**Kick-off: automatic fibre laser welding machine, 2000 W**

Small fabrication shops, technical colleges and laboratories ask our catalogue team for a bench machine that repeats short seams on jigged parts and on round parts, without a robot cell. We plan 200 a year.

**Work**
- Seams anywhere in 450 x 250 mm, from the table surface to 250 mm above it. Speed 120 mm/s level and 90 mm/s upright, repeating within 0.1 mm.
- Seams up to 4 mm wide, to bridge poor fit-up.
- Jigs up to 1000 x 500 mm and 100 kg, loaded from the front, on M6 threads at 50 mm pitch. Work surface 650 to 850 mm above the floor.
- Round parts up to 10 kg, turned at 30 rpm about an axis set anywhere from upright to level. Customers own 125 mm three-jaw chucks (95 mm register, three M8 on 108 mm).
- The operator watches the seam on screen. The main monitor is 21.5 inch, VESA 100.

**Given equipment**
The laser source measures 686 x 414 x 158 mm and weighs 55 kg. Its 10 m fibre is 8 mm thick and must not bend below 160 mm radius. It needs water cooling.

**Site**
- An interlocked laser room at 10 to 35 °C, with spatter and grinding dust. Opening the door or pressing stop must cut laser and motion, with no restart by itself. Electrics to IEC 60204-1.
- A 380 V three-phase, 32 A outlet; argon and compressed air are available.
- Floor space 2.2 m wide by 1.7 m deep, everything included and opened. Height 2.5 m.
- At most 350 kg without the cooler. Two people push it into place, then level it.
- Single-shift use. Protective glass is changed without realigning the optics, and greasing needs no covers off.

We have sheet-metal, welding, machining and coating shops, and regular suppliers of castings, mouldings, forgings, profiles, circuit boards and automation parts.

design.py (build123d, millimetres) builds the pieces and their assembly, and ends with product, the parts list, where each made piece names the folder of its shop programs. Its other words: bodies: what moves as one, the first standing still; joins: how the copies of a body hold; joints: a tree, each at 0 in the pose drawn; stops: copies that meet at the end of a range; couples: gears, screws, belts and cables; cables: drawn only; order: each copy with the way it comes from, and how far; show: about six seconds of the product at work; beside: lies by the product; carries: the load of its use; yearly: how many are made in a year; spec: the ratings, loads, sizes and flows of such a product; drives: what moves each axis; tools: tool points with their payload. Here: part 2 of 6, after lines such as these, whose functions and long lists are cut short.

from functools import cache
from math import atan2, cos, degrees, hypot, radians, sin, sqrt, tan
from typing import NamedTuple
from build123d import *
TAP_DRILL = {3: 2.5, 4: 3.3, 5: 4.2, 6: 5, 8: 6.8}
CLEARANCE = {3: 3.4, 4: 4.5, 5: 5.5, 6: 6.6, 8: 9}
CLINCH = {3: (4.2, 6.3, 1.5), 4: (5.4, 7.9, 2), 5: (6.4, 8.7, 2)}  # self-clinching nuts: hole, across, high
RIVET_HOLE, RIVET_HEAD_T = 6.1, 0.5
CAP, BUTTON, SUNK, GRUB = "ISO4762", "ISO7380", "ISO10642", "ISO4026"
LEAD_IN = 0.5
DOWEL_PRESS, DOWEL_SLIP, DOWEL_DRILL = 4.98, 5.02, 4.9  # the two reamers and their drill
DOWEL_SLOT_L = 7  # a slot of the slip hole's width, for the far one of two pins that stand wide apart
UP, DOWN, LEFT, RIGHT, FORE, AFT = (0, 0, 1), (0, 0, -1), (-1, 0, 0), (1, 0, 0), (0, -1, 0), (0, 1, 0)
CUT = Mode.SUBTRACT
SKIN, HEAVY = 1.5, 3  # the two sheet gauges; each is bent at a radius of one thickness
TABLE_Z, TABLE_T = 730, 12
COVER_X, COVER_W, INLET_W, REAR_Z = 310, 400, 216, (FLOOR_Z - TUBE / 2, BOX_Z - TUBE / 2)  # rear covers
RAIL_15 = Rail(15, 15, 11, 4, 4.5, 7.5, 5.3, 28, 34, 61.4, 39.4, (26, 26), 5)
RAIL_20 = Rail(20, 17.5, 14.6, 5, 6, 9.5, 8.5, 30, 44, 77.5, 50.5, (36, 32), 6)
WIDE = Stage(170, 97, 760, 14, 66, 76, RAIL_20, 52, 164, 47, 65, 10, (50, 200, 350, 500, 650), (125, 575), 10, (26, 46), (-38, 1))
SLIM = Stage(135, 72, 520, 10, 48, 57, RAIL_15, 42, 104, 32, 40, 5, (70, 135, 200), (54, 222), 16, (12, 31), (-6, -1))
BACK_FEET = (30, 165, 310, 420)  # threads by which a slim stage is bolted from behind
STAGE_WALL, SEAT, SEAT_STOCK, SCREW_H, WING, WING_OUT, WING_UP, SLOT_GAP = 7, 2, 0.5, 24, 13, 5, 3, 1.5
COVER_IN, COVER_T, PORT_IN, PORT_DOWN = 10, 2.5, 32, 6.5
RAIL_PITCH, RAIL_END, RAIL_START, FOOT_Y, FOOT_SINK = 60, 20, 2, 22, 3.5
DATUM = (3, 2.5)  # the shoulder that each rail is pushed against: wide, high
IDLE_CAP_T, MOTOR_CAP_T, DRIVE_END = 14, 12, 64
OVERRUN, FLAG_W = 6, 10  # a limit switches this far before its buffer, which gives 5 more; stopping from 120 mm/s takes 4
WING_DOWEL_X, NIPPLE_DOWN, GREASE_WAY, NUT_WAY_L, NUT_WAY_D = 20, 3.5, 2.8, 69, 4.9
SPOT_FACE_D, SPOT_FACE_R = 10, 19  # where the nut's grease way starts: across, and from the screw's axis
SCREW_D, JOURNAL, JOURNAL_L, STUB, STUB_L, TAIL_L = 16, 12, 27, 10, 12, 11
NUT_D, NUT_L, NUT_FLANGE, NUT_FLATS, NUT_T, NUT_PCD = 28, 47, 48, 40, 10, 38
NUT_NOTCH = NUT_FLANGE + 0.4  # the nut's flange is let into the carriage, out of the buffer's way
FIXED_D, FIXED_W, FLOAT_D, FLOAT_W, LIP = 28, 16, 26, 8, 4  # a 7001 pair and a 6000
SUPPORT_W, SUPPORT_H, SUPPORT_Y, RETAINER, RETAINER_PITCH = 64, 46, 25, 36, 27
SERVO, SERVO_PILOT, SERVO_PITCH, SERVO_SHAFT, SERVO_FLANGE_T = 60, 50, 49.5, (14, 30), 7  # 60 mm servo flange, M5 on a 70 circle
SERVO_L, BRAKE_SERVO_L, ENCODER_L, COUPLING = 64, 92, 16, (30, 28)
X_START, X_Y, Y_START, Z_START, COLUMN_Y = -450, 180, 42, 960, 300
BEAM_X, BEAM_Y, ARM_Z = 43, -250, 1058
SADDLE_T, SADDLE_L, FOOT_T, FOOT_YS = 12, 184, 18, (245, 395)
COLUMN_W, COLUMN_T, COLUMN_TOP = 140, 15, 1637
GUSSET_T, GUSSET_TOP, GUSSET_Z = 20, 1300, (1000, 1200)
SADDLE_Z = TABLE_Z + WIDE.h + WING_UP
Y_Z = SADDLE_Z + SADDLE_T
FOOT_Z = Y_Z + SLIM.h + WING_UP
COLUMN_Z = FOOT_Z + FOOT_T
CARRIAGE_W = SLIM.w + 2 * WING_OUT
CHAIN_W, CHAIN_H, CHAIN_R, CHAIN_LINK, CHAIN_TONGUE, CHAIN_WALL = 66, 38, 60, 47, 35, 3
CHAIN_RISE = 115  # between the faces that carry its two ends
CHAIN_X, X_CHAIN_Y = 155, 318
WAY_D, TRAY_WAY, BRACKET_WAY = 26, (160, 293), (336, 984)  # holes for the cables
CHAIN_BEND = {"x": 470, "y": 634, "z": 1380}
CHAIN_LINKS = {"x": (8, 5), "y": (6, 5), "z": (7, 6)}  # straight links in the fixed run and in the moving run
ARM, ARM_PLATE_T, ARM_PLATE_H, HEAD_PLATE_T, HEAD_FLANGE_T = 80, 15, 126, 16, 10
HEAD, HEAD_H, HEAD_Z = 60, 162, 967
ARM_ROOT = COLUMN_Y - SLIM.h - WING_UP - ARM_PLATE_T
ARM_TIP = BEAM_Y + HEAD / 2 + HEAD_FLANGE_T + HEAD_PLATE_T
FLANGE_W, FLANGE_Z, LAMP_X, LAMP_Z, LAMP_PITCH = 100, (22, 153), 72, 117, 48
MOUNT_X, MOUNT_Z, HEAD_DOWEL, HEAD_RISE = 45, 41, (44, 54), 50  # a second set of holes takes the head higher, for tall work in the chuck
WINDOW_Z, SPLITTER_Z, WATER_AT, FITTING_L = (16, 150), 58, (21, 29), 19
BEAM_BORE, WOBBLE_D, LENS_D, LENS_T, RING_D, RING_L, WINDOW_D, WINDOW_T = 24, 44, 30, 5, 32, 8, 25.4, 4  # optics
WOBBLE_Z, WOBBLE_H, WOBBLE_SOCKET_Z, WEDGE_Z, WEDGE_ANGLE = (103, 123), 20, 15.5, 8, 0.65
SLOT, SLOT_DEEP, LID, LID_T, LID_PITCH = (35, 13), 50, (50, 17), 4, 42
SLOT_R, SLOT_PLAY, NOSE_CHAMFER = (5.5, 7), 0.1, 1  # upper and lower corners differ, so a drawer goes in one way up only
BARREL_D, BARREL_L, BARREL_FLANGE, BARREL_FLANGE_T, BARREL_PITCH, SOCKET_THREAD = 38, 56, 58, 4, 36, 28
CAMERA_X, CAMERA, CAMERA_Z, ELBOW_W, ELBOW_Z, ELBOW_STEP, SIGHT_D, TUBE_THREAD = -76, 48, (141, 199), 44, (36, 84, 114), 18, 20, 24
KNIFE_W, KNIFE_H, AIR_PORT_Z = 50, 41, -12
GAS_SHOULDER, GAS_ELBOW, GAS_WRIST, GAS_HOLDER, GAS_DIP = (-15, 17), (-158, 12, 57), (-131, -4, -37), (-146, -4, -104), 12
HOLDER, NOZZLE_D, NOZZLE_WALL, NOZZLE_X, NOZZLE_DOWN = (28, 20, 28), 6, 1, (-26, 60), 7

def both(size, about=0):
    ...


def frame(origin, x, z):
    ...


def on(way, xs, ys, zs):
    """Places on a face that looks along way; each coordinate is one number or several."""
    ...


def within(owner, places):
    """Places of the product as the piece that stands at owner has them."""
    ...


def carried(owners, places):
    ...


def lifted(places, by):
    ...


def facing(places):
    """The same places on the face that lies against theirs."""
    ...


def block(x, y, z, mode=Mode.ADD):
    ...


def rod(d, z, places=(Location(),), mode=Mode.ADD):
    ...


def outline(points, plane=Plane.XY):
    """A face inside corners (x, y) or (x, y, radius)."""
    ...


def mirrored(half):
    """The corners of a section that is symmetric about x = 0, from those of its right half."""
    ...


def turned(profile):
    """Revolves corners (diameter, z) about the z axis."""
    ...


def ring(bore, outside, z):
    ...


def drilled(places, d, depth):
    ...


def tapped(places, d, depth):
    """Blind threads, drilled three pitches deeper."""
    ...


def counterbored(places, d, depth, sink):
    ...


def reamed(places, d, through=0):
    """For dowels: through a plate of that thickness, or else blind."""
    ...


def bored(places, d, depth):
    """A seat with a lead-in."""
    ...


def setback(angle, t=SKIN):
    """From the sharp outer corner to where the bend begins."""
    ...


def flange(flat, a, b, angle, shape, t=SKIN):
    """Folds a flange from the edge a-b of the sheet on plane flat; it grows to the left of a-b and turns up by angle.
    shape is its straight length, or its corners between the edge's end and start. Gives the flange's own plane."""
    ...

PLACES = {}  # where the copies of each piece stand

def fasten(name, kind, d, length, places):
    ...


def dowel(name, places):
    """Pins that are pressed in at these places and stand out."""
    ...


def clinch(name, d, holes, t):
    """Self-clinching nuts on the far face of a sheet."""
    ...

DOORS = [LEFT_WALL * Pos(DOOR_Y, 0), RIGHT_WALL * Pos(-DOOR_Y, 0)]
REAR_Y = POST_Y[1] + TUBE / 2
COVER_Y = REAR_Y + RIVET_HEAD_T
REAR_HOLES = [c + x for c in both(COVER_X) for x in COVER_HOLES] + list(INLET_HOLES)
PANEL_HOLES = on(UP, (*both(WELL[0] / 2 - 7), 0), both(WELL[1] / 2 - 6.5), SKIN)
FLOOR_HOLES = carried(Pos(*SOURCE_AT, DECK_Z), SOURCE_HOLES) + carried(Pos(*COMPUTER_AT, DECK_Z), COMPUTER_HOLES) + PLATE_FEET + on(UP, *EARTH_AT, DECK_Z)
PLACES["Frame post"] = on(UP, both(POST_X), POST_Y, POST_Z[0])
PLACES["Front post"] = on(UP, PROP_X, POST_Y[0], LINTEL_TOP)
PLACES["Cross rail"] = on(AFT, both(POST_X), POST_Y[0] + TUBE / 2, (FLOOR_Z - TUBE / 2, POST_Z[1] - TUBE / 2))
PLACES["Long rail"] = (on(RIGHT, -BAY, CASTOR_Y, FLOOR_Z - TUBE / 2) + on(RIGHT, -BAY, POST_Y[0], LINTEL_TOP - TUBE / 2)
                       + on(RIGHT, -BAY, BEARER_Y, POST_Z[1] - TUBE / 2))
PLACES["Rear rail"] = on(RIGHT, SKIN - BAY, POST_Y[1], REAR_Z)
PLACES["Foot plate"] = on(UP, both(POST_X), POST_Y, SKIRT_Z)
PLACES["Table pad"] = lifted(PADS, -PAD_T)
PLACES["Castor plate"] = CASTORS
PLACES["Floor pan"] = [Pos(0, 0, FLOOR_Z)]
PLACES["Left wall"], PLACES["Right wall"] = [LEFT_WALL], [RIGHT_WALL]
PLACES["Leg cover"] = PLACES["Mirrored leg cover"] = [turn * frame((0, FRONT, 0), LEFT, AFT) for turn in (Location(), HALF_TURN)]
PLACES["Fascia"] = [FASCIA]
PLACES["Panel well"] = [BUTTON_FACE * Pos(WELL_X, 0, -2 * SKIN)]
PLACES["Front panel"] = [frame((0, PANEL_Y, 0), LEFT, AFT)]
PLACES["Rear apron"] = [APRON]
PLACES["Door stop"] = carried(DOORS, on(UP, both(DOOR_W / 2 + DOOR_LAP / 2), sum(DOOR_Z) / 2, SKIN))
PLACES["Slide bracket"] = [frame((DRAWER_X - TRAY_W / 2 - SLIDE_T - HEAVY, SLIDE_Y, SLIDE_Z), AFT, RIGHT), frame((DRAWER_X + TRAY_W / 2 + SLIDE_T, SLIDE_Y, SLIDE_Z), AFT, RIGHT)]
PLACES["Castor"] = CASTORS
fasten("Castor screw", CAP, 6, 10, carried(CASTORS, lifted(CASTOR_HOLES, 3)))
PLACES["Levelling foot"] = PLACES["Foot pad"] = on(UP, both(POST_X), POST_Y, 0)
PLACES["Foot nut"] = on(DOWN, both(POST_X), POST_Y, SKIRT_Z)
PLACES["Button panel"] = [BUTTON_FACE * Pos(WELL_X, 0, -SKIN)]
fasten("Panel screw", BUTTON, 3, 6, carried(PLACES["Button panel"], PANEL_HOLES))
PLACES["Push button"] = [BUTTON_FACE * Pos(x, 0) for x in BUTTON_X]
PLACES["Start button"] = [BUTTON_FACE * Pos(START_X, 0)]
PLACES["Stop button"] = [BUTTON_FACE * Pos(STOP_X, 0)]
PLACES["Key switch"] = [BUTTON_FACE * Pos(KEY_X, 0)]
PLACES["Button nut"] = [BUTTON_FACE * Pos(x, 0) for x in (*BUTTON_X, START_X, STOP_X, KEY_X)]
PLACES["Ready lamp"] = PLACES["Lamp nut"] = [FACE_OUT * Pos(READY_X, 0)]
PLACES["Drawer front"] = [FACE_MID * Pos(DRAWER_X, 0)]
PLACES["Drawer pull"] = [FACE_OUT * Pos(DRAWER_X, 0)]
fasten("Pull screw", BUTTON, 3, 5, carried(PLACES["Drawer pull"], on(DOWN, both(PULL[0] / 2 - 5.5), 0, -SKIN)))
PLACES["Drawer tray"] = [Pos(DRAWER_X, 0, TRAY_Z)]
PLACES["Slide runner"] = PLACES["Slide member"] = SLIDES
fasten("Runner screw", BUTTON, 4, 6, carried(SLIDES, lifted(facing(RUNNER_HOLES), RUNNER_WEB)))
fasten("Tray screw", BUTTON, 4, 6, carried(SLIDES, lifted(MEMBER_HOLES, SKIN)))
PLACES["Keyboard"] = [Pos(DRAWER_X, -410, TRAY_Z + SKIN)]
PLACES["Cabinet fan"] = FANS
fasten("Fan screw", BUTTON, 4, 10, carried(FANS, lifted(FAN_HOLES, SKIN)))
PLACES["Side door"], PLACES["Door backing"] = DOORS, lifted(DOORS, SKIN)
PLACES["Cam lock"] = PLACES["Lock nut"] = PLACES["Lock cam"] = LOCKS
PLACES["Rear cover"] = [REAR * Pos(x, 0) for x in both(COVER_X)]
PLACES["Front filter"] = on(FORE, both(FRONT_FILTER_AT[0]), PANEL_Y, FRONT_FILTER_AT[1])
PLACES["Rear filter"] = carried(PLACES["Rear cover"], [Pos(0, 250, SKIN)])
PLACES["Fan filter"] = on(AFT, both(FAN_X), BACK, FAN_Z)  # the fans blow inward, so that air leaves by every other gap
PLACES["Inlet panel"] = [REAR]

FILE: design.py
PLACES["Rivet nut"] = on(AFT, REAR_HOLES, REAR_Y, REAR_Z)
fasten("Rear screw", BUTTON, 4, 12, lifted(PLACES["Rivet nut"], RIVET_HEAD_T + SKIN))
clinch("Floor nut", 5, FLOOR_HOLES, HEAVY)
clinch("Panel nut", 3, carried(PLACES["Panel well"], PANEL_HOLES), SKIN)
PLACES["Earth tab"] = [door * Pos(side * 250, 300, 2 * SKIN) for door, side in zip(DOORS, (1, -1))] + on(FORE, (190, -190, 40), COVER_Y, 400)


# ================================================================ Linear stages: X is the wide size, Y and Z are the slim one
X_STAGE = Pos(X_START, X_Y, TABLE_Z)
Y_STAGE = frame((BEAM_X, Y_START, Y_Z), AFT, UP)
Z_STAGE = frame((BEAM_X, COLUMN_Y, Z_START), UP, FORE)
STAGES = {"x": (WIDE, X_STAGE, BEAM_X - X_START), "y": (SLIM, Y_STAGE, COLUMN_Y - Y_START), "z": (SLIM, Z_STAGE, ARM_Z - Z_START)}
NUT_HOLES = [Rot(0, 0, 45 + 90 * k) * Pos(NUT_PCD / 2, 0) for k in range(4)]
SERVO_HOLES = on(UP, both(SERVO_PITCH / 2), both(SERVO_PITCH / 2), 0)
RETAINER_HOLES = on(UP, both(RETAINER_PITCH / 2), both(RETAINER_PITCH / 2), 0)
SUPPORT_HOLES = on(UP, (LIP + FIXED_W) / 2, both(SUPPORT_Y), SUPPORT_H)
SUPPORT_BUFFER = on(LEFT, 0, 17, SCREW_H + 15)
SUPPORT_DOWELS = on(UP, 7, both(14), 0)
SENSOR_HOLES = on(UP, both(8), 0, 0)
HUB_SCREW = (10.8, 4, 4.5)  # a clamping hub's screw: from the axis, its head from the slit, from the hub's end
HUB_HOLES = on(AFT, *HUB_SCREW[:2], (HUB_SCREW[2], COUPLING[1] - HUB_SCREW[2]))
BACK_HOLES = on(DOWN, BACK_FEET, both(FOOT_Y), 0)
TRAY_HOLES = on(FORE, (250, 370, 490), -SLIM.w / 2, 25)


def seat_z(s):
    return s.floor + SEAT


def axis_z(s):
    return s.floor + SCREW_H


def travel(s):
    """The ends of the way of the carriage's middle, from buffer to buffer."""
    return (s.buffer + s.carriage / 2, s.length - DRIVE_END - s.buffer - s.carriage / 2)


def rail_length(s):
    return (s.length - DRIVE_END) // RAIL_PITCH * RAIL_PITCH + 2 * RAIL_END


def rail_holes(s, y, z):
    return on(UP, range(RAIL_START + RAIL_END, rail_length(s), RAIL_PITCH), y, z)


def foot_holes(s):
    return on(UP, s.feet, both(FOOT_Y), s.floor)


def base_ports(s, way, x):
    return on(way, x, both(s.w / 2 - 14), s.floor / 2) + on(way, x, both((s.w - STAGE_WALL) / 2), s.wall_h - 12)


def cover_ports(s, way, x):
    return on(way, x, both(s.w / 2 - PORT_IN), s.h - PORT_DOWN)


def block_holes(s, z):
    along, across = s.rail.holes
    return on(UP, [x + d for x in both(s.block_x) for d in both(along / 2)], [y + d for y in both(s.gauge) for d in both(across / 2)], z)


def wing_holes(s):
    return on(UP, both(s.wing_x), both(s.w / 2 + WING_OUT - WING / 2), s.h + WING_UP)


def base_dowels(s):
    """On the face that carries the base."""
    return on(UP, s.dowels, FOOT_Y, 0)


def dowel_slot(s):
    """The near pin places the base; the far one, in this slot, only keeps it from turning."""
    with BuildSketch(base_dowels(s)[-1], mode=Mode.PRIVATE) as slot:
        SlotOverall(DOWEL_SLOT_L, DOWEL_SLIP)
    return slot.sketch.face()


def cap_dowels(s, way, x):
    return on(way, x, both(s.gauge), seat_z(s) / 2)


def support_dowels(s):
    return carried(Pos(s.length - DRIVE_END, 0, s.floor), SUPPORT_DOWELS)


def wing_dowels(s):
    return on(UP, WING_DOWEL_X, both(s.w / 2 + WING_OUT - WING / 2), s.h + WING_UP)


def nipple_places(s):
    """One for each block; they are reached from outside with the cover on."""
    out, z = s.w / 2 + WING_OUT, s.deck - NIPPLE_DOWN
    return on(FORE, both(s.block_x), -out, z) + on(AFT, both(s.block_x), out, z)


def nut_nipple(s):
    x, side = s.nut_port
    return on((0, side, 0), x, side * (s.w / 2 + WING_OUT), s.deck - NIPPLE_DOWN)


def nut_way_lean(s):
    """The ball nut's grease way leans from the screw's axis toward the end of the nipple's drilling, by whole degrees about x."""
    across, up = s.w / 2 + WING_OUT + 3 - NUT_WAY_L, s.deck - NIPPLE_DOWN - axis_z(s)
    return -s.nut_port[1] * round(degrees(atan2(across, up)))


def nut_way_mouth(s):
    """On a spot face in the keel. The way slants up through the nut's seat, and the nut closes its lower half."""
    return lifted([Pos(s.nut_port[0], 0, axis_z(s)) * Rot(180 + nut_way_lean(s), 0, 0)], SPOT_FACE_R)


def grease_ways(s):
    """Mouth, diameter and depth of the drillings from the nipples to the ports in the blocks' tops and in the nut's body."""
    z, under = s.deck - NIPPLE_DOWN, seat_z(s) + s.rail.top
    slant = SPOT_FACE_R + (z - axis_z(s)) / cos(radians(nut_way_lean(s)))
    return [(nipple_places(s), TAP_DRILL[4], s.w / 2 + WING_OUT - s.gauge + 2), (on(DOWN, both(s.block_x), both(s.gauge), under), GREASE_WAY, z - under),
            (nut_nipple(s), TAP_DRILL[6], NUT_WAY_L), (nut_way_mouth(s), NUT_WAY_D, slant)]


def sensor_places(s):
    """Low limit, home and high limit; each switches at the edge of the flag."""
    (low, high), inward = travel(s), OVERRUN - FLAG_W / 2
    return [frame((x, s.w / 2, s.wall_h - 30), LEFT, AFT) for x in (low + inward, low + inward + 32, high - inward)]


def flag_place(s):
    return frame((0, s.w / 2 + WING_OUT, s.wall_h + 11), LEFT, AFT)


def along_screw(s, x):
    return on(RIGHT, x, 0, axis_z(s))[0]


def cap_buffer(s):
    return on(RIGHT, 0, 36, axis_z(s) + 15)


def base_section(s, stock=0):
    edge, wall, seat = s.w / 2, s.w / 2 - STAGE_WALL, seat_z(s) + stock
    inner, datum, top = s.gauge - s.rail.w / 2 - 1.5, s.gauge + s.rail.w / 2, seat_z(s) + DATUM[1]
    grooves = [point for z in s.grooves for point in ((edge, z - 1), (edge - 0.8, z), (edge, z + 1))]
    return mirrored([(edge, 0), *grooves, (edge, s.wall_h, 1), (wall, s.wall_h, 1), (wall, s.floor, 1), (datum + DATUM[0], s.floor), (datum + DATUM[0], top),
                     (datum - stock, top), (datum - stock, seat), (inner, seat), (inner, s.floor)])


def stage_base(s):
    extrude(outline(base_section(s), Plane.YZ), s.length)
    drilled(rail_holes(s, both(s.gauge), seat_z(s)), s.rail.thread, seat_z(s))
    counterbored(foot_holes(s), 6, s.floor, FOOT_SINK)
    drilled(carried(Pos(s.length - DRIVE_END, 0, s.floor - SUPPORT_H), SUPPORT_HOLES), 5, s.floor)
    tapped(base_ports(s, LEFT, 0) + base_ports(s, RIGHT, s.length), 3, 9)
    drilled(carried(sensor_places(s), SENSOR_HOLES), 3, STAGE_WALL)
    reamed(facing(base_dowels(s)), DOWEL_SLIP, s.floor)
    reamed(support_dowels(s), DOWEL_PRESS, s.floor)
    reamed(cap_dowels(s, LEFT, 0) + cap_dowels(s, RIGHT, s.length), DOWEL_PRESS)


def cover_section(s):
    edge, skirt, port = s.w / 2 - COVER_IN, s.deck + SLOT_GAP, s.w / 2 - PORT_IN
    r, under, rib = s.h - skirt - 2, s.h - COVER_T, s.h - PORT_DOWN - 3.5
    return mirrored([(edge, s.h, r), (edge, skirt), (edge - COVER_T, skirt), (edge - COVER_T, under, r - COVER_T),
                     (port + 3.5, under), (port + 3.5, rib, 2), (port - 3.5, rib, 2), (port - 3.5, under, 1)])


def stage_cover(s):
    extrude(outline(cover_section(s), Plane.YZ), s.length)
    tapped(cover_ports(s, LEFT, 0) + cover_ports(s, RIGHT, s.length), 3, 9)


def end_cap(s, t):
    extrude(outline(mirrored([(s.w / 2, 0, 1), (s.w / 2, s.wall_h + 4, 12), (s.w / 2 - 14, s.h, 12)]), Plane.YZ), t)
    drilled(base_ports(s, RIGHT, t) + cover_ports(s, RIGHT, t), CLEARANCE[3], t)


def idle_cap(s):
    end_cap(s, IDLE_CAP_T)
    bored([along_screw(s, IDLE_CAP_T)], FLOAT_D, FLOAT_W + 0.3)
    drilled([along_screw(s, IDLE_CAP_T)], FLOAT_D - 6, TAIL_L + 1)
    tapped(carried(Pos(IDLE_CAP_T, 0), cap_buffer(s)), 4, 7)
    reamed(cap_dowels(s, RIGHT, IDLE_CAP_T), DOWEL_SLIP)


def motor_cap(s):
    end_cap(s, MOTOR_CAP_T)
    bored([along_screw(s, MOTOR_CAP_T)], SERVO_PILOT, MOTOR_CAP_T)
    drilled(carried(along_screw(s, MOTOR_CAP_T), SERVO_HOLES), 5, MOTOR_CAP_T)
    reamed(cap_dowels(s, LEFT, 0), DOWEL_SLIP)


def carriage(s):
    under, out, top = seat_z(s) + s.rail.top, s.w / 2 + WING_OUT, s.h + WING_UP
    boss, keel = NUT_FLANGE / 2 - 1, axis_z(s) - NUT_FLATS / 2
    section = [(boss, keel), (boss, under), (out - WING, under), (out - WING, s.wall_h + SLOT_GAP), (out, s.wall_h + SLOT_GAP), (out, top), (out - WING, top), (out - WING, s.deck)]
    extrude(outline(mirrored(section), Plane.YZ), s.carriage / 2, both=True)
    block((-s.carriage / 2, NUT_T - s.carriage / 2), both(NUT_NOTCH / 2), (keel, s.deck), CUT)
    nut_face = on(LEFT, NUT_T - s.carriage / 2, 0, axis_z(s))
    bored(nut_face, NUT_D, NUT_L + 2)
    drilled(nut_face, SCREW_D + 4, s.carriage)
    tapped(carried(nut_face, NUT_HOLES), 5, 11)
    counterbored(block_holes(s, s.deck), s.rail.thread, s.deck - under, s.sink)
    tapped(wing_holes(s), 6, 14)
    tapped(carried(flag_place(s), SENSOR_HOLES), 3, 6)
    reamed(wing_dowels(s), DOWEL_PRESS)
    drilled(nipple_places(s), 4, 6)
    drilled(nut_nipple(s), 6, 6)
    rod(SPOT_FACE_D, (0, SPOT_FACE_D), nut_way_mouth(s), CUT)
    for mouths, d, depth in grease_ways(s):
        drilled(mouths, d, depth)


@cache
def make_wide_base():
    with BuildPart() as base:
        stage_base(WIDE)
        extrude(dowel_slot(WIDE), WIDE.floor, mode=CUT)
    return base.part


@cache
def make_slim_base():
    with BuildPart() as base:
        stage_base(SLIM)
        drilled(TRAY_HOLES, 4, STAGE_WALL)
        drilled(BACK_HOLES, 6, SLIM.floor)
    return base.part


@cache
def make_wide_cover():
    with BuildPart() as cover:
        stage_cover(WIDE)
    return cover.part


@cache
def make_slim_cover():
    with BuildPart() as cover:
        stage_cover(SLIM)
    return cover.part


@cache
def make_wide_idle_cap():
    with BuildPart() as cap:
        idle_cap(WIDE)
    return cap.part


@cache
def make_slim_idle_cap():
    with BuildPart() as cap:
        idle_cap(SLIM)
    return cap.part


@cache
def make_wide_motor_cap():
    with BuildPart() as cap:
        motor_cap(WIDE)
    return cap.part


@cache
def make_slim_motor_cap():
    with BuildPart() as cap:
        motor_cap(SLIM)
    return cap.part


@cache
def make_wide_carriage():
    with BuildPart() as slider:
        carriage(WIDE)
    return slider.part


@cache
def make_slim_carriage():
    with BuildPart() as slider:
        carriage(SLIM)
    return slider.part


@cache
def make_screw_support():
    length = LIP + FIXED_W - 0.2  # the bearings stand proud, so that the retainer clamps them
    face = on(RIGHT, length, 0, SCREW_H)
    with BuildPart() as support:
        with BuildSketch(Plane.YZ):
            Rectangle(SUPPORT_W, SUPPORT_H, align=(Align.CENTER, Align.MIN))
        extrude(amount=length)
        bored(face, FIXED_D, length - LIP)
        drilled(face, FIXED_D - 4, length)
        tapped(carried(face, RETAINER_HOLES), 3, 6)
        counterbored(SUPPORT_HOLES, 5, SUPPORT_H, 5)
        tapped(SUPPORT_BUFFER, 4, 7)
        reamed(facing(SUPPORT_DOWELS), DOWEL_SLIP)
    return support.part


@cache
def make_bearing_retainer():
    with BuildPart() as retainer:
        with BuildSketch():
            RectangleRounded(RETAINER, RETAINER, 3)
            Circle(FIXED_D / 2 - 2, mode=CUT)
        extrude(amount=HEAVY)
        drilled(lifted(RETAINER_HOLES, HEAVY), CLEARANCE[3], HEAVY)
    return retainer.part


@cache
def make_sensor_flag():
    with BuildPart() as flag:
        extrude(outline(mirrored([(FLAG_W / 2, -22, 1), (FLAG_W / 2, -6, 1), (14, -6, 2), (14, 6, 2)])), SKIN)
        drilled(lifted(SENSOR_HOLES, SKIN), CLEARANCE[3], SKIN)
    return flag.part


@cache
def make_fork_sensor():
    with BuildPart() as sensor:
        block(both(13), (-5, 28), (0, 3))
        block(both(13), (6, 28), (0, 11))
        block(both(13), (16, 28), (WING_OUT - 1, WING_OUT + SKIN + 1), CUT)
        drilled(lifted(SENSOR_HOLES, 3), CLEARANCE[3], 3)
    return sensor.part


@cache
def make_buffer(length):
    with BuildPart() as buffer:
        turned([(0, -6), (4, -6), (4, 0), (12, 0), (12, length - 1), (10, length), (0, length)])
    return buffer.part


@cache
def make_grease_nipple(d):
    with BuildPart() as nipple:
        turned([(1.2, -4), (d, -4), (d, 0), (d + 2, 0), (d + 2, 2), (4.4, 2), (1.2, 0.6)])
    return nipple.part


def rail_section(r, play=0):
    w, n = r.w / 2 + play, r.waist / 2 + play
    return outline(mirrored([(w, 0), (w, 0.45 * r.h), (n, 0.58 * r.h), (n, 0.68 * r.h), (w, 0.8 * r.h), (w, r.h + play)]), Plane.YZ)


def profile_rail(s):
    extrude(Pos(RAIL_START, 0) * rail_section(s.rail), rail_length(s))
    drilled(rail_holes(s, 0, s.rail.h), s.rail.hole, s.rail.h)
    drilled(rail_holes(s, 0, s.rail.h), s.rail.head, s.rail.sink)


def block_taps(r):
    return on(UP, both(r.holes[0] / 2), both(r.holes[1] / 2), r.top)


def guide_block(r):
    block(both(r.steel_l / 2), both(r.block_w / 2), (4.5, r.top))
    block(both(r.block_l / 2), both(r.block_w / 2 - 0.5), (4.5, r.top - 1))
    extrude(rail_section(r, 0.04), r.block_l / 2, both=True, mode=CUT)
    drilled(block_taps(r), r.thread, r.deep)
    drilled(on(UP, 0, 0, r.top), 2, 3)  # grease port


@cache
def make_wide_rail():
    with BuildPart() as rail:
        profile_rail(WIDE)
    return rail.part


@cache
def make_slim_rail():
    with BuildPart() as rail:
        profile_rail(SLIM)
    return rail.part


@cache
def make_wide_block():
    with BuildPart() as guide:
        guide_block(RAIL_20)
    return guide.part


@cache
def make_slim_block():
    with BuildPart() as guide:
        guide_block(RAIL_15)
    return guide.part


def thread_length(s):
    return s.length - DRIVE_END + LIP


def ball_screw(s):
    end, groove = thread_length(s), -FLOAT_W
    turned([(0, -TAIL_L), (STUB - 1, -TAIL_L), (STUB, LEAD_IN - TAIL_L), (STUB, groove - 1.1), (9.6, groove - 1.1), (9.6, groove), (STUB, groove), (STUB, 0),
            (SCREW_D - 2, 0), (SCREW_D, 1), (SCREW_D, end), (JOURNAL, end), (JOURNAL, end + JOURNAL_L), (STUB, end + JOURNAL_L),
            (STUB, end + JOURNAL_L + STUB_L - LEAD_IN), (STUB - 1, end + JOURNAL_L + STUB_L), (0, end + JOURNAL_L + STUB_L)])


@cache
def make_x_ball_screw():
    with BuildPart() as screw:
        ball_screw(WIDE)
    return screw.part


@cache
def make_y_ball_screw():
    with BuildPart() as screw:
        ball_screw(SLIM)
    return screw.part


@cache
def make_z_ball_screw():
    with BuildPart() as screw:
        ball_screw(SLIM)
    return screw.part


@cache
def make_x_ball_nut():
    with BuildPart() as nut:
        rod(NUT_FLANGE, (-NUT_T, 0))
        block(both(NUT_FLANGE), both(NUT_FLATS / 2), (-NUT_T, 0), Mode.INTERSECT)
        turned([(0, 0), (NUT_D - 0.02, 0), (NUT_D - 0.02, NUT_L - 1), (NUT_D - 2, NUT_L), (0, NUT_L)])
        rod(SCREW_D + 0.2, (-NUT_T, NUT_L), mode=CUT)
        drilled(NUT_HOLES, CLEARANCE[5], NUT_T)
    return nut.part


make_y_ball_nut = make_z_ball_nut = make_x_ball_nut


@cache
def make_fixed_outer_ring():
    with BuildPart() as race:
        ring(17.2, FIXED_D, (0, FIXED_W))
    return race.part


@cache
def make_fixed_inner_ring():
    with BuildPart() as race:
        ring(JOURNAL, 17.1, (0, FIXED_W))
    return race.part


@cache
def make_floating_outer_ring():
    with BuildPart() as race:
        ring(15.2, FLOAT_D, (0, FLOAT_W))
    return race.part


@cache
def make_floating_inner_ring():
    with BuildPart() as race:
        ring(STUB, 15.1, (0, FLOAT_W))
    return race.part


@cache
def make_circlip():
    with BuildPart() as clip:
        ring(9.6, 13, (0, 1))
        block((0, 7), both(1.5), (0, 1), CUT)
    return clip.part


@cache
def make_screw_nut():
    with BuildPart() as nut:
        ring(JOURNAL, 16.5, (0, 4))
        with BuildSketch(Plane.XY.offset(4)):
            RegularPolygon(9.5, 6, major_radius=False)
            Circle(JOURNAL / 2, mode=CUT)
        extrude(amount=6)
    return nut.part


def hub_holes(holes):
    """For M3 screws across the slit of a clamping hub."""
    deep = COUPLING[0] / 2
    drilled(lifted(holes, deep), 6, deep)
    drilled(holes, CLEARANCE[3], HUB_SCREW[1])
    drilled(lifted(holes, -HUB_SCREW[1]), 3, deep)


@cache
def make_coupling():
    d, length = COUPLING
    with BuildPart() as coupling:
        turned([(STUB, 0), (d, 0), (d, 10), (d - 6, 10), (d - 6, length - 10), (d, length - 10), (d, length), (SERVO_SHAFT[0], length), (SERVO_SHAFT[0], 12), (STUB, 12)])
        for z in ((0, 9), (length - 9, length)):  # slits of the clamping hubs
            block((0, d), both(0.6), z, CUT)
        hub_holes(HUB_HOLES)
    return coupling.part


def servo_case(length):
    """The flange's face lies on z = 0, the body above it."""
    block(both(SERVO / 2), both(SERVO / 2), (0, SERVO_FLANGE_T))
    extrude(motor_section(SERVO, SERVO_PITCH), length)
    rod(SERVO_PILOT - 0.02, (-3, 0))
    rod(SERVO_SHAFT[0] + 0.1, (-3, 9), mode=CUT)
    rod(30.2, (9, length - 6), mode=CUT)
    drilled(lifted(SERVO_HOLES, SERVO_FLANGE_T), CLEARANCE[5], SERVO_FLANGE_T)
    block((SERVO / 2, SERVO / 2 + 10), both(8), (length - 30, length - 12))  # power socket


def motor_section(size, pitch):
    """A square with its corners fluted for the screws."""
    edge, flute = size / 2, pitch / 2 - 5.5
    quarter = [(edge, flute), (flute + 2, flute), (flute, flute + 2), (flute, edge)]
    return outline([(x * round(cos(radians(a))) - y * round(sin(radians(a))), x * round(sin(radians(a))) + y * round(cos(radians(a)))) for a in range(0, 360, 90) for x, y in quarter])


@cache
def make_servo():
    with BuildPart() as case:
        servo_case(SERVO_L)
    return case.part


@cache
def make_brake_servo():
    with BuildPart() as case:
        servo_case(BRAKE_SERVO_L)
    return case.part


@cache
def make_servo_rotor():
    with BuildPart() as rotor:
        rod(SERVO_SHAFT[0], (-SERVO_SHAFT[1], 9.05))
        rod(30, (9.05, SERVO_L - 6.05))
    return rotor.part


@cache
def make_brake_servo_rotor():
    with BuildPart() as rotor:
        rod(SERVO_SHAFT[0], (-SERVO_SHAFT[1], 9.05))
        rod(30, (9.05, BRAKE_SERVO_L - 6.05))
    return rotor.part


@cache
def make_encoder():
    with BuildPart() as cap:
        extrude(motor_section(SERVO, SERVO_PITCH), ENCODER_L)
        block((SERVO / 2, SERVO / 2 + 8), both(7), (2, ENCODER_L - 2))  # encoder socket
    return cap.part


make_brake_encoder = make_encoder


def stage_places(axes, where):
    """where(s, carriage position) in each of those stages."""
    return [STAGES[a][1] * p for a in axes for p in where(STAGES[a][0], Pos(STAGES[a][2], 0))]


def on_screw(axes, x):
    return stage_places(axes, lambda s, car: [along_screw(s, x(s))])


def on_motor(axes, z=0):
    """Sockets look to the rear on X and to the left on Y and Z."""
    return lifted(on_screw(axes, lambda s: s.length + MOTOR_CAP_T), z)


for size, axes, rail_screw, block_screw in (("Wide", "x", 20, 25), ("Slim", "yz", 20, 16)):
    thread = STAGES[axes[0]][0].rail.thread
    PLACES[f"{size} base"] = PLACES[f"{size} cover"] = stage_places(axes, lambda s, car: [Location()])
    PLACES[f"{size} idle cap"] = stage_places(axes, lambda s, car: [Pos(-IDLE_CAP_T, 0)])
    PLACES[f"{size} motor cap"] = stage_places(axes, lambda s, car: [Pos(s.length, 0)])
    PLACES[f"{size} carriage"] = stage_places(axes, lambda s, car: [car])
    PLACES[f"{size} rail"] = stage_places(axes, lambda s, car: on(UP, 0, both(s.gauge), seat_z(s)))
    PLACES[f"{size} block"] = stage_places(axes, lambda s, car: carried(car, on(UP, both(s.block_x), both(s.gauge), seat_z(s))))
    fasten(f"{size} rail screw", CAP, thread, rail_screw, stage_places(axes, lambda s, car: rail_holes(s, both(s.gauge), seat_z(s) + s.rail.h - s.rail.sink)))
    fasten(f"{size} block screw", CAP, thread, block_screw, stage_places(axes, lambda s, car: carried(car, block_holes(s, s.deck - s.sink))))
    fasten(f"{size} support screw", CAP, 5, 50, stage_places(axes, lambda s, car: carried(Pos(s.length - DRIVE_END, 0, s.floor), lifted(SUPPORT_HOLES, -5))))
BASE_FEET = {a: stage_places(a, lambda s, car: foot_holes(s)) for a in "xy"}
BASE_FEET["z"] = carried(Z_STAGE, lifted(BACK_HOLES, COLUMN_T))
fasten("X base screw", CAP, 6, 20, lifted(BASE_FEET["x"], -FOOT_SINK))
fasten("Y base screw", CAP, 6, 16, lifted(BASE_FEET["y"], -FOOT_SINK))
fasten("Z base screw", CAP, 6, 25, BASE_FEET["z"])
for a in "xyz":
    PLACES[f"{a.upper()} ball screw"] = on_screw(a, lambda s: 0)
    PLACES[f"{a.upper()} ball nut"] = stage_places(a, lambda s, car: [car * along_screw(s, NUT_T - s.carriage / 2)])
fasten("Ball nut screw", CAP, 5, 20, stage_places("xyz", lambda s, car: carried([car * p for p in on(LEFT, -s.carriage / 2, 0, axis_z(s))], NUT_HOLES)))
PLACES["Screw support"] = stage_places("xyz", lambda s, car: [Pos(s.length - DRIVE_END, 0, s.floor)])
PLACES["Fixed outer ring"] = PLACES["Fixed inner ring"] = on_screw("xyz", thread_length)
PLACES["Bearing retainer"] = PLACES["Screw nut"] = on_screw("xyz", lambda s: thread_length(s) + FIXED_W)
fasten("Retainer screw", CAP, 3, 8, carried(PLACES["Bearing retainer"], lifted(RETAINER_HOLES, HEAVY)))
PLACES["Floating outer ring"] = PLACES["Floating inner ring"] = on_screw("xyz", lambda s: -FLOAT_W)
PLACES["Circlip"] = on_screw("xyz", lambda s: -FLOAT_W - 1.05)
PLACES["Coupling"] = on_screw("xyz", lambda s: thread_length(s) + JOURNAL_L + 1)
fasten("Coupling screw", CAP, 3, 12, carried(PLACES["Coupling"], HUB_HOLES))
PLACES["Servo"] = PLACES["Servo rotor"] = on_motor("xy")
PLACES["Encoder"] = on_motor("xy", SERVO_L)
PLACES["Brake servo"] = PLACES["Brake servo rotor"] = on_motor("z")
PLACES["Brake encoder"] = on_motor("z", BRAKE_SERVO_L)
fasten("Servo screw", CAP, 5, 16, carried(on_motor("xyz", SERVO_FLANGE_T), SERVO_HOLES))
fasten("Cap screw", BUTTON, 3, 20, stage_places("xyz", lambda s, car: base_ports(s, LEFT, -IDLE_CAP_T) + base_ports(s, RIGHT, s.length + MOTOR_CAP_T)))
fasten("Cover screw", BUTTON, 3, 20, stage_places("xyz", lambda s, car: cover_ports(s, LEFT, -IDLE_CAP_T) + cover_ports(s, RIGHT, s.length + MOTOR_CAP_T)))
for idle, drive, axes in (("Short idle buffer", "Short drive buffer", "x"), ("Idle buffer", "Drive buffer", "yz")):
    PLACES[idle] = stage_places(axes, lambda s, car: cap_buffer(s))
    PLACES[drive] = stage_places(axes, lambda s, car: carried(Pos(s.length - DRIVE_END, 0, s.floor), SUPPORT_BUFFER))
PLACES["Grease nipple"] = stage_places("xyz", lambda s, car: carried(car, nipple_places(s)))
PLACES["Nut nipple"] = stage_places("xyz", lambda s, car: carried(car, nut_nipple(s)))
BASE_PINS = {a: stage_places(a, lambda s, car: base_dowels(s)) for a in "xyz"}
WING_PINS = {a: stage_places(a, lambda s, car: carried(car, wing_dowels(s))) for a in "xyz"}
dowel("Base dowel", [p for a in "xyz" for p in BASE_PINS[a]])
dowel("Wing dowel", [p for a in "xyz" for p in WING_PINS[a]])
dowel("Stage dowel", stage_places("xyz", lambda s, car: cap_dowels(s, LEFT, 0) + cap_dowels(s, RIGHT, s.length) + support_dowels(s)))
PLACES["Fork sensor"] = stage_places("xyz", lambda s, car: sensor_places(s))
fasten("Sensor screw", BUTTON, 3, 8, carried(PLACES["Fork sensor"], lifted(SENSOR_HOLES, 3)))
PLACES["Sensor flag"] = stage_places("xyz", lambda s, car: [car * flag_place(s)])
fasten("Flag screw", BUTTON, 3, 6, carried(PLACES["Sensor flag"], lifted(SENSOR_HOLES, SKIN)))


# ================================================================ Saddle, column and drag chains
WINGS = {a: stage_places(a, lambda s, car: carried(car, wing_holes(s))) for a in "xyz"}
SADDLE, COLUMN_FOOT, COLUMN = Pos(BEAM_X, X_Y, SADDLE_Z), Pos(BEAM_X, COLUMN_Y, FOOT_Z), Pos(BEAM_X, COLUMN_Y, COLUMN_Z)
COLUMN_HOLES = on(DOWN, both(40), COLUMN_T / 2, 0)
COLUMN_DOWELS = on(UP, both(56), COLUMN_T / 2, 0)
GUSSET_FOOT = on(DOWN, 0, 65, 0)
GUSSET_HOLES = on(FORE, 0, 0, [z - COLUMN_Z for z in GUSSET_Z])
BRACKET_HOLES = on(RIGHT, BEAM_X + COLUMN_W / 2, COLUMN_Y + COLUMN_T / 2, (985, 1170, 1355))
CHAINS = {"x": Pos(CHAIN_BEND["x"], X_CHAIN_Y, TABLE_Z),
          "y": frame((CHAIN_X, CHAIN_BEND["y"], Y_Z + HEAVY), AFT, UP),
          "z": frame((CHAIN_X, COLUMN_Y + 60, CHAIN_BEND["z"]), UP, FORE)}


def chain_holes(a, end):
    """On the face that carries the fixed end (0) or the moving end (1) of that chain."""
    return on(UP, -CHAIN_LINKS[a][end] * CHAIN_LINK - CHAIN_TONGUE + 10, both(22), end * CHAIN_RISE)


def chain_seat(a, end):
    return carried(CHAINS[a], chain_holes(a, end))


@cache
def make_saddle():
    with BuildPart() as saddle:
        with BuildSketch():
            RectangleRounded(WIDE.carriage, SADDLE_L, 3)
        extrude(amount=SADDLE_T)
        counterbored(within(SADDLE, lifted(WINGS["x"], SADDLE_T)), 6, SADDLE_T, 6.5)
        drilled(within(SADDLE, lifted(BASE_FEET["y"], -SLIM.floor)), 6, SADDLE_T)
        reamed(within(SADDLE, facing(WING_PINS["x"])), DOWEL_SLIP, SADDLE_T)
        reamed(within(SADDLE, BASE_PINS["y"]), DOWEL_PRESS)
    return saddle.part


@cache
def make_column_foot():
    with BuildPart() as foot:
        with BuildSketch():
            with Locations((0, sum(FOOT_YS) / 2 - COLUMN_Y)):
                RectangleRounded(CARRIAGE_W, FOOT_YS[1] - FOOT_YS[0], 3)
        extrude(amount=FOOT_T)
        drilled(within(COLUMN_FOOT, lifted(WINGS["y"], FOOT_T)), CLEARANCE[6], FOOT_T)
        counterbored(COLUMN_HOLES + GUSSET_FOOT, 8, FOOT_T, 8.5)
        reamed(within(COLUMN_FOOT, facing(WING_PINS["y"])), DOWEL_SLIP)
        reamed(lifted(COLUMN_DOWELS, FOOT_T), DOWEL_PRESS)
    return foot.part


@cache
def make_column():
    height = COLUMN_TOP - COLUMN_Z
    with BuildPart() as column:
        extrude(outline(mirrored([(COLUMN_W / 2, 0), (COLUMN_W / 2, height, 10)]), Plane.XZ), -COLUMN_T)
        drilled(within(COLUMN, BASE_FEET["z"]), CLEARANCE[6], COLUMN_T)
        counterbored(GUSSET_HOLES, 8, COLUMN_T, 8.5)
        drilled(on(FORE, COLUMN_W / 2 - 15, 0, (height - 20, height - 120)), 4, COLUMN_T)  # for cable clips
        tapped(COLUMN_HOLES, 8, 17)
        tapped(within(COLUMN, BRACKET_HOLES), 4, 10)
        reamed(facing(COLUMN_DOWELS), DOWEL_SLIP)
        reamed(within(COLUMN, BASE_PINS["z"]), DOWEL_PRESS)
    return column.part


@cache
def make_gusset():
    deep, height = FOOT_YS[1] - COLUMN_Y, GUSSET_TOP - COLUMN_Z
    with BuildPart() as gusset:
        extrude(outline([(COLUMN_T, 0), (deep, 0), (deep, 40, 20), (COLUMN_T + 20, height, 5), (COLUMN_T, height)], Plane.YZ), GUSSET_T / 2, both=True)
        tapped(GUSSET_FOOT, 8, 17)
        tapped(lifted(GUSSET_HOLES, -COLUMN_T), 8, 15)
    return gusset.part


Y_TRAY = Pos(BEAM_X + SLIM.w / 2, 0, Y_Z)
COLUMN_BRACKET = frame((BEAM_X + COLUMN_W / 2, 0, 0), AFT, RIGHT)
ARM_BRACKET = frame((BEAM_X + CARRIAGE_W / 2, 0, 0), AFT, RIGHT)
ARM_BRACKET_HOLES = on(RIGHT, BEAM_X + CARRIAGE_W / 2, ARM_ROOT + ARM_PLATE_T / 2, (ARM_Z - 18, ARM_Z - 2))

@cache
def make_chain_tray():
    root, edge, lug = setback(90, HEAVY), CHAIN_X + CHAIN_W / 2 + 4 - Y_TRAY.position.X, 240 - Y_TRAY.position.X
    near, far, tail = X_Y + SADDLE_L / 2 + 2, Y_START + SLIM.length - 5, CHAIN_BEND["y"] + 20
    with BuildPart() as tray:
        extrude(outline([(root, near), (lug, near, 3), (lug, X_CHAIN_Y + 38, 3), (edge, X_CHAIN_Y + 38, 3), (edge, tail, 5), (root, tail, 5)]), HEAVY)
        flange(Plane.XY, (root, near), (root, far), 90, 28, HEAVY)
        drilled(within(Y_TRAY, lifted(carried(Y_STAGE, TRAY_HOLES), HEAVY)), CLEARANCE[4], HEAVY)
        drilled(within(Y_TRAY, on(UP, *TRAY_WAY, Y_Z + HEAVY)), WAY_D, HEAVY)
        drilled(within(Y_TRAY, chain_seat("x", 1) + chain_seat("y", 0)), CLINCH[4][0], HEAVY)
    return tray.part


@cache
def make_column_bracket():
    back = COLUMN_Y + 60 + HEAVY - setback(90, HEAVY)
    low = Y_Z + CHAIN_RISE + setback(90, HEAVY)
    reach = CHAIN_X + CHAIN_W / 2 - COLUMN_BRACKET.position.X - 3
    with BuildPart() as bracket:
        extrude(outline([(COLUMN_Y, low, 3), (400, low), (400, 1000, 3), (back, 1000, 3), (back, CHAIN_BEND["z"]), (COLUMN_Y, CHAIN_BEND["z"], 3)]), HEAVY)
        flange(Plane.XY, (back, CHAIN_BEND["z"]), (back, 1012), 90, reach, HEAVY)
        flange(Plane.XY, (400, low), (354, low), 90, reach, HEAVY)
        drilled(within(COLUMN_BRACKET, lifted(BRACKET_HOLES, HEAVY)), CLEARANCE[4], HEAVY)
        drilled(on(UP, *BRACKET_WAY, HEAVY), WAY_D, HEAVY)
        drilled(within(COLUMN_BRACKET, chain_seat("y", 1) + chain_seat("z", 0)), CLINCH[4][0], HEAVY)
    return bracket.part


@cache
def make_arm_bracket():
    back = COLUMN_Y + 60 - CHAIN_RISE + HEAVY - setback(90, HEAVY)
    low, high = both(26, ARM_Z)
    with BuildPart() as bracket:
        extrude(outline([(ARM_ROOT, low, 3), (back, low), (back, high), (ARM_ROOT, high, 3)]), HEAVY)
        flange(Plane.XY, (back, high), (back, low + 28), 90, CHAIN_X + CHAIN_W / 2 - ARM_BRACKET.position.X - 3, HEAVY)
        drilled(within(ARM_BRACKET, lifted(ARM_BRACKET_HOLES, HEAVY)), CLEARANCE[4], HEAVY)
        drilled(within(ARM_BRACKET, chain_seat("z", 1)), CLINCH[4][0], HEAVY)
    return bracket.part


@cache
def make_way_grommet():
    with BuildPart() as bush:
        turned([(WAY_D - 3, -HEAVY - 2), (WAY_D - 0.6, -HEAVY - 2), (WAY_D + 1.4, -HEAVY), (WAY_D + 0.4, -HEAVY), (WAY_D + 0.4, 0), (WAY_D + 4, 0), (WAY_D + 3, 1.5), (WAY_D - 3, 1.5)])
    return bush.part


def chain_sinks(a, end):
    with Locations(*lifted(chain_holes(a, end), CHAIN_WALL)):
        CounterSinkHole(CLEARANCE[4] / 2, 2.24 * 4 / 2, CHAIN_WALL, 90)


def drag_chain(a):
    """A closed chain: the fixed run lies on z = 0 and turns up and back about x = 0."""
    fixed, moving = (n * CHAIN_LINK for n in CHAIN_LINKS[a])
    middle = CHAIN_R + CHAIN_H / 2

    def band(inset, half):
        low, high, top = inset, CHAIN_H - inset, 2 * middle
        with BuildLine(Plane.XZ) as edge:
            Polyline((0, low), (-fixed, low), (-fixed, high), (0, high))
            ThreePointArc((0, high), (middle - high, middle), (0, top - high))
            Polyline((0, top - high), (-moving, top - high), (-moving, top - low), (0, top - low))
            ThreePointArc((0, top - low), (middle - low, middle), (0, low))
        return Solid.extrude(Pos(0, -half) * Face(edge.wire()), (0, 2 * half, 0))

    add(band(0, CHAIN_W / 2))
    add(band(CHAIN_WALL, CHAIN_W / 2 - 5), mode=CUT)
    pivots = [Pos(-k * CHAIN_LINK, 0, CHAIN_H / 2) for k in range(CHAIN_LINKS[a][0])]
    pivots += [Pos(0, 0, middle) * Rot(0, -45 * k, 0) * Pos(0, 0, -CHAIN_R) for k in range(1, 4)]
    pivots += [Pos(-k * CHAIN_LINK, 0, 2 * middle - CHAIN_H / 2) for k in range(CHAIN_LINKS[a][1])]
    with Locations(*carried(pivots, on(UP, 0, 0, both(CHAIN_H / 2)))):  # gaps between the lids of the links
        Box(4, CHAIN_W - 10, 2 * CHAIN_WALL + 1, mode=CUT)
    pins = carried(pivots, on(AFT, 0, CHAIN_W / 2, 0) + on(FORE, 0, -CHAIN_W / 2, 0))
    drilled(pins, 11, 1.5)
    drilled(on(UP, [-(k + 0.5) * CHAIN_LINK for k in range(CHAIN_LINKS[a][1])], both(17), 2 * middle), 7, 1)  # dimples in the lids
    with Locations(*[p * Pos(14, 0) for p in pins]):  # laps of the side plates
        Box(1.5, CHAIN_H + 4, 2, mode=CUT)
    block((-fixed - CHAIN_TONGUE, -fixed), both(CHAIN_W / 2), (0, CHAIN_WALL))
    chain_sinks(a, 0)


def chain_end(a):
    """The bracket of the moving end: a tongue with two ears that take the last link."""
    mouth, half = -CHAIN_LINKS[a][1] * CHAIN_LINK, CHAIN_W / 2
    floor, top = CHAIN_RISE + CHAIN_WALL, 2 * CHAIN_R + CHAIN_H - 8
    block((mouth - CHAIN_TONGUE, mouth), both(half), (CHAIN_RISE, floor))
    for side in (-1, 1):
        ear = [(side * (half - 2), CHAIN_RISE), (side * half, CHAIN_RISE), (side * (half + 2), floor), (side * (half + 2), top), (side * half, top), (side * half, floor), (side * (half - 2), floor)]
        extrude(outline(ear, Plane.YZ.offset(mouth - 8)), 16)
    chain_sinks(a, 1)


@cache
def make_x_chain():
    with BuildPart() as chain:
        drag_chain("x")
    return chain.part


@cache
def make_y_chain():
    with BuildPart() as chain:
        drag_chain("y")
    return chain.part


@cache
def make_z_chain():
    with BuildPart() as chain:
        drag_chain("z")
    return chain.part


@cache
def make_x_chain_end():
    with BuildPart() as bracket:
        chain_end("x")
    return bracket.part


@cache
def make_y_chain_end():
    with BuildPart() as bracket:
        chain_end("y")
    return bracket.part


@cache
def make_z_chain_end():
    with BuildPart() as bracket:
        chain_end("z")
    return bracket.part


PLACES["Saddle"], PLACES["Column foot"], PLACES["Column"], PLACES["Gusset"] = [SADDLE], [COLUMN_FOOT], [COLUMN], [COLUMN]
fasten("Saddle screw", CAP, 6, 16, lifted(WINGS["x"], SADDLE_T - 6.5))
fasten("Column foot screw", CAP, 6, 30, lifted(WINGS["y"], FOOT_T))
fasten("Column screw", CAP, 8, 25, carried(COLUMN_FOOT, lifted(COLUMN_HOLES + GUSSET_FOOT, -8.5)))
fasten("Gusset screw", CAP, 8, 20, carried(COLUMN, lifted(GUSSET_HOLES, -8.5)))
dowel("Column dowel", carried(COLUMN, COLUMN_DOWELS))
PLACES["Chain tray"], PLACES["Column bracket"], PLACES["Arm bracket"] = [Y_TRAY], [COLUMN_BRACKET], [ARM_BRACKET]
PLACES["Way grommet"] = on(UP, *TRAY_WAY, Y_Z + HEAVY) + carried(COLUMN_BRACKET, on(UP, *BRACKET_WAY, HEAVY))
fasten("Chain tray screw", BUTTON, 4, 10, lifted(carried(Y_STAGE, TRAY_HOLES), HEAVY))
fasten("Column bracket screw", BUTTON, 4, 12, lifted(BRACKET_HOLES, HEAVY))
fasten("Arm bracket screw", BUTTON, 4, 12, lifted(ARM_BRACKET_HOLES, HEAVY))
for a in "xyz":
    PLACES[f"{a.upper()} chain"] = PLACES[f"{a.upper()} chain end"] = [CHAINS[a]]
clinch("Chain nut", 4, [p for a, end in (("x", 1), ("y", 0), ("y", 1), ("z", 0), ("z", 1)) for p in chain_seat(a, end)], HEAVY)
fasten("Chain screw", SUNK, 4, 8, [p for a in "xyz" for end in (0, 1) for p in lifted(chain_seat(a, end), CHAIN_WALL)])


# ================================================================ Arm and welding head
HEAD_AT = Pos(BEAM_X, BEAM_Y, HEAD_Z)
ARM_PLATE = frame((BEAM_X, ARM_ROOT + ARM_PLATE_T, ARM_Z), RIGHT, FORE)
ARM_AT = ARM_PLATE * Pos(0, 0, ARM_PLATE_T)
ARM_L = ARM_ROOT - ARM_TIP
FLANGE_BACK = HEAD / 2 + HEAD_FLANGE_T
DRAWERS = [frame((0, -HEAD / 2, z), RIGHT, FORE) for z in WINDOW_Z]
SPLITTER_SLOT = frame((0, HEAD / 2, SPLITTER_Z), (-1, 0, 1), AFT)
SLOTS = [*DRAWERS, SPLITTER_SLOT]
DRAWER_OPTIC = frame((0, 0, -HEAD / 2), RIGHT, AFT)
LID_HOLES = on(UP, both(LID_PITCH / 2), 0, 0)
BODY_HOLES = on(AFT, both(23), HEAD / 2, (92, 132))
MOUNT_HOLES = [on(AFT, both(MOUNT_X), FLANGE_BACK, MOUNT_Z + k * HEAD_RISE) for k in range(3)]
HEAD_DOWELS = on(AFT, both(HEAD_DOWEL[0]), FLANGE_BACK, HEAD_DOWEL[1])
THUMB_HOLE = on(FORE, FLANGE_W / 2 - 8, FLANGE_BACK, 120)
LAMP_HOLES = on(FORE, LAMP_X, FLANGE_BACK, both(LAMP_PITCH / 2, LAMP_Z))
BARREL_HOLES = on(UP, both(BARREL_PITCH / 2), both(BARREL_PITCH / 2), HEAD_H)
ELBOW_HOLES = on(LEFT, -HEAD / 2, both(13), 94)
KNIFE_HOLES = on(DOWN, 21, both(19), 0)
WATER_PORTS = on(LEFT, -HEAD / 2, *WATER_AT) + on(RIGHT, HEAD / 2, *WATER_AT)
AIR_PORT = on(RIGHT, HEAD / 2, 0, AIR_PORT_Z)
WOBBLE_GRUBS = on(RIGHT, HEAD / 2, 0, [z + WOBBLE_H / 2 for z in WOBBLE_Z])
WOBBLE_SOCKET = on(LEFT, -WOBBLE_D / 2, 0, WOBBLE_SOCKET_Z)
WOBBLE_MOTORS = on(UP, 0, 0, WOBBLE_Z)
PLUG_TAIL = on(FORE, 0, -14, 14)[0]  # where the lead leaves a wobble motor's angled plug
GAS_STUD = on(LEFT, -HEAD / 2, *GAS_SHOULDER)
MIRROR = frame((CAMERA_X, 0, SPLITTER_Z), AFT, (-1, 0, -1))
MIRROR_HOLES = on(UP, both(15), both(20), 0)  # two pairs of screws bring the cross hair onto the spot
HOLDER_AT = Pos(GAS_HOLDER) * Rot(0, GAS_DIP, 0)
HOLDER_STUD = on(UP, 6, 0, HOLDER[2] / 2)
HOLDER_GRUB = on(FORE, 0, -HOLDER[1] / 2, -NOZZLE_DOWN)
SOCKET_Z, SOCKET_DEEP, BARREL_SPIGOT = HEAD_H + BARREL_L, 10, WOBBLE_D - 0.03


def cores(size, z, way):
    return on(way, both(size / 4), both(size / 4), z)


def slotted_section(size):
    """A square profile with two 8 mm T-slots a side and four cores for M8."""
    edge, core = size / 2, size / 4
    slot = [(4, 0), (4, -2.5), (7, -2.5), (7, -5), (3.5, -8.5)]
    with BuildSketch() as section:
        RectangleRounded(size, size, 2)
        add([Rot(0, 0, a) * Pos(x, edge) * outline(mirrored(slot)) for a in range(0, 360, 90) for x in both(core)], mode=CUT)
        for a in (0, 90):
            RectangleRounded(size - 22, 2 * core - 14, 2, rotation=a, mode=CUT)
            RectangleRounded(size - 6, 2 * core - 20, 2, rotation=a, mode=CUT)
        with GridLocations(2 * core, 2 * core, 2, 2):
            Circle(TAP_DRILL[8] / 2, mode=CUT)
    return section.sketch


@cache
def make_arm():
    with BuildPart() as arm:
        extrude(slotted_section(ARM), ARM_L)
        drilled(cores(ARM, 0, DOWN) + cores(ARM, ARM_L, UP), 8, 20)
    return arm.part


@cache
def make_arm_plate():
    with BuildPart() as plate:
        with BuildSketch():
            RectangleRounded(CARRIAGE_W, ARM_PLATE_H, 3)
        extrude(amount=ARM_PLATE_T)
        drilled(within(ARM_PLATE, lifted(WINGS["z"], ARM_PLATE_T)), CLEARANCE[6], ARM_PLATE_T)
        counterbored(cores(ARM, 0, DOWN), 8, ARM_PLATE_T, 8.5)
        tapped(within(ARM_PLATE, ARM_BRACKET_HOLES), 4, 10)
        reamed(within(ARM_PLATE, facing(WING_PINS["z"])), DOWEL_SLIP)
    return plate.part


HEAD_PLATE_HOLES = on(FORE, both(ARM / 4), FLANGE_BACK, both(ARM / 4, ARM_Z - HEAD_Z))


@cache
def make_head_plate():
    half, low, high, lug = FLANGE_W / 2, MOUNT_Z - 10, FLANGE_Z[1], LAMP_X + 16
    with BuildPart() as plate:
        corners = [(-half, low, 3), (half, low, 3), (half, LAMP_Z - 42, 8), (lug, LAMP_Z - 42, 3), (lug, high, 3), (-half, high, 3)]
        extrude(outline(corners, Plane.XZ.offset(-FLANGE_BACK)), -HEAD_PLATE_T)
        counterbored(HEAD_PLATE_HOLES, 8, HEAD_PLATE_T, 8.5)
        drilled(facing(sum(MOUNT_HOLES, [])), CLEARANCE[5], HEAD_PLATE_T)
        reamed(facing(HEAD_DOWELS + carried(Pos(0, 0, HEAD_RISE), HEAD_DOWELS)), DOWEL_SLIP, HEAD_PLATE_T)
        drilled(LAMP_HOLES + THUMB_HOLE, 5, HEAD_PLATE_T)
        drilled(on(FORE, LAMP_X, FLANGE_BACK, LAMP_Z), 7, HEAD_PLATE_T)
    return plate.part


@cache
def make_head_flange():
    with BuildPart() as plate:
        with BuildSketch(Plane.XZ.offset(-HEAD / 2)):
            with Locations((0, sum(FLANGE_Z) / 2)):
                RectangleRounded(FLANGE_W, FLANGE_Z[1] - FLANGE_Z[0], 5)
            with Locations((0, SPLITTER_Z)):
                Circle(LID[0] / 2 + 2, mode=CUT)
        extrude(amount=-HEAD_FLANGE_T)
        counterbored(lifted(BODY_HOLES, HEAD_FLANGE_T), 5, HEAD_FLANGE_T, 5.5)
        drilled(sum(MOUNT_HOLES, []), 5, HEAD_FLANGE_T)
        reamed(HEAD_DOWELS, DOWEL_PRESS, HEAD_FLANGE_T)
        drilled(lifted(THUMB_HOLE, HEAD_FLANGE_T), CLEARANCE[5], HEAD_FLANGE_T)
    return plate.part


def lens_seat(z):
    """The M32 x 1 thread of a lens ring that starts at z, and the seat of the lens above it."""
    rod(RING_D, (z, z + RING_L - 1), mode=CUT)
    rod(RING_D - 1, (z, z + RING_L + 1), mode=CUT)
    rod(LENS_D + 0.05, (z, z + RING_L + LENS_T), mode=CUT)


def slot_section(play=0):
    w, h = (size / 2 - play for size in SLOT)
    return outline(mirrored([(w, -h, SLOT_R[1] - play), (w, h, SLOT_R[0] - play)]))
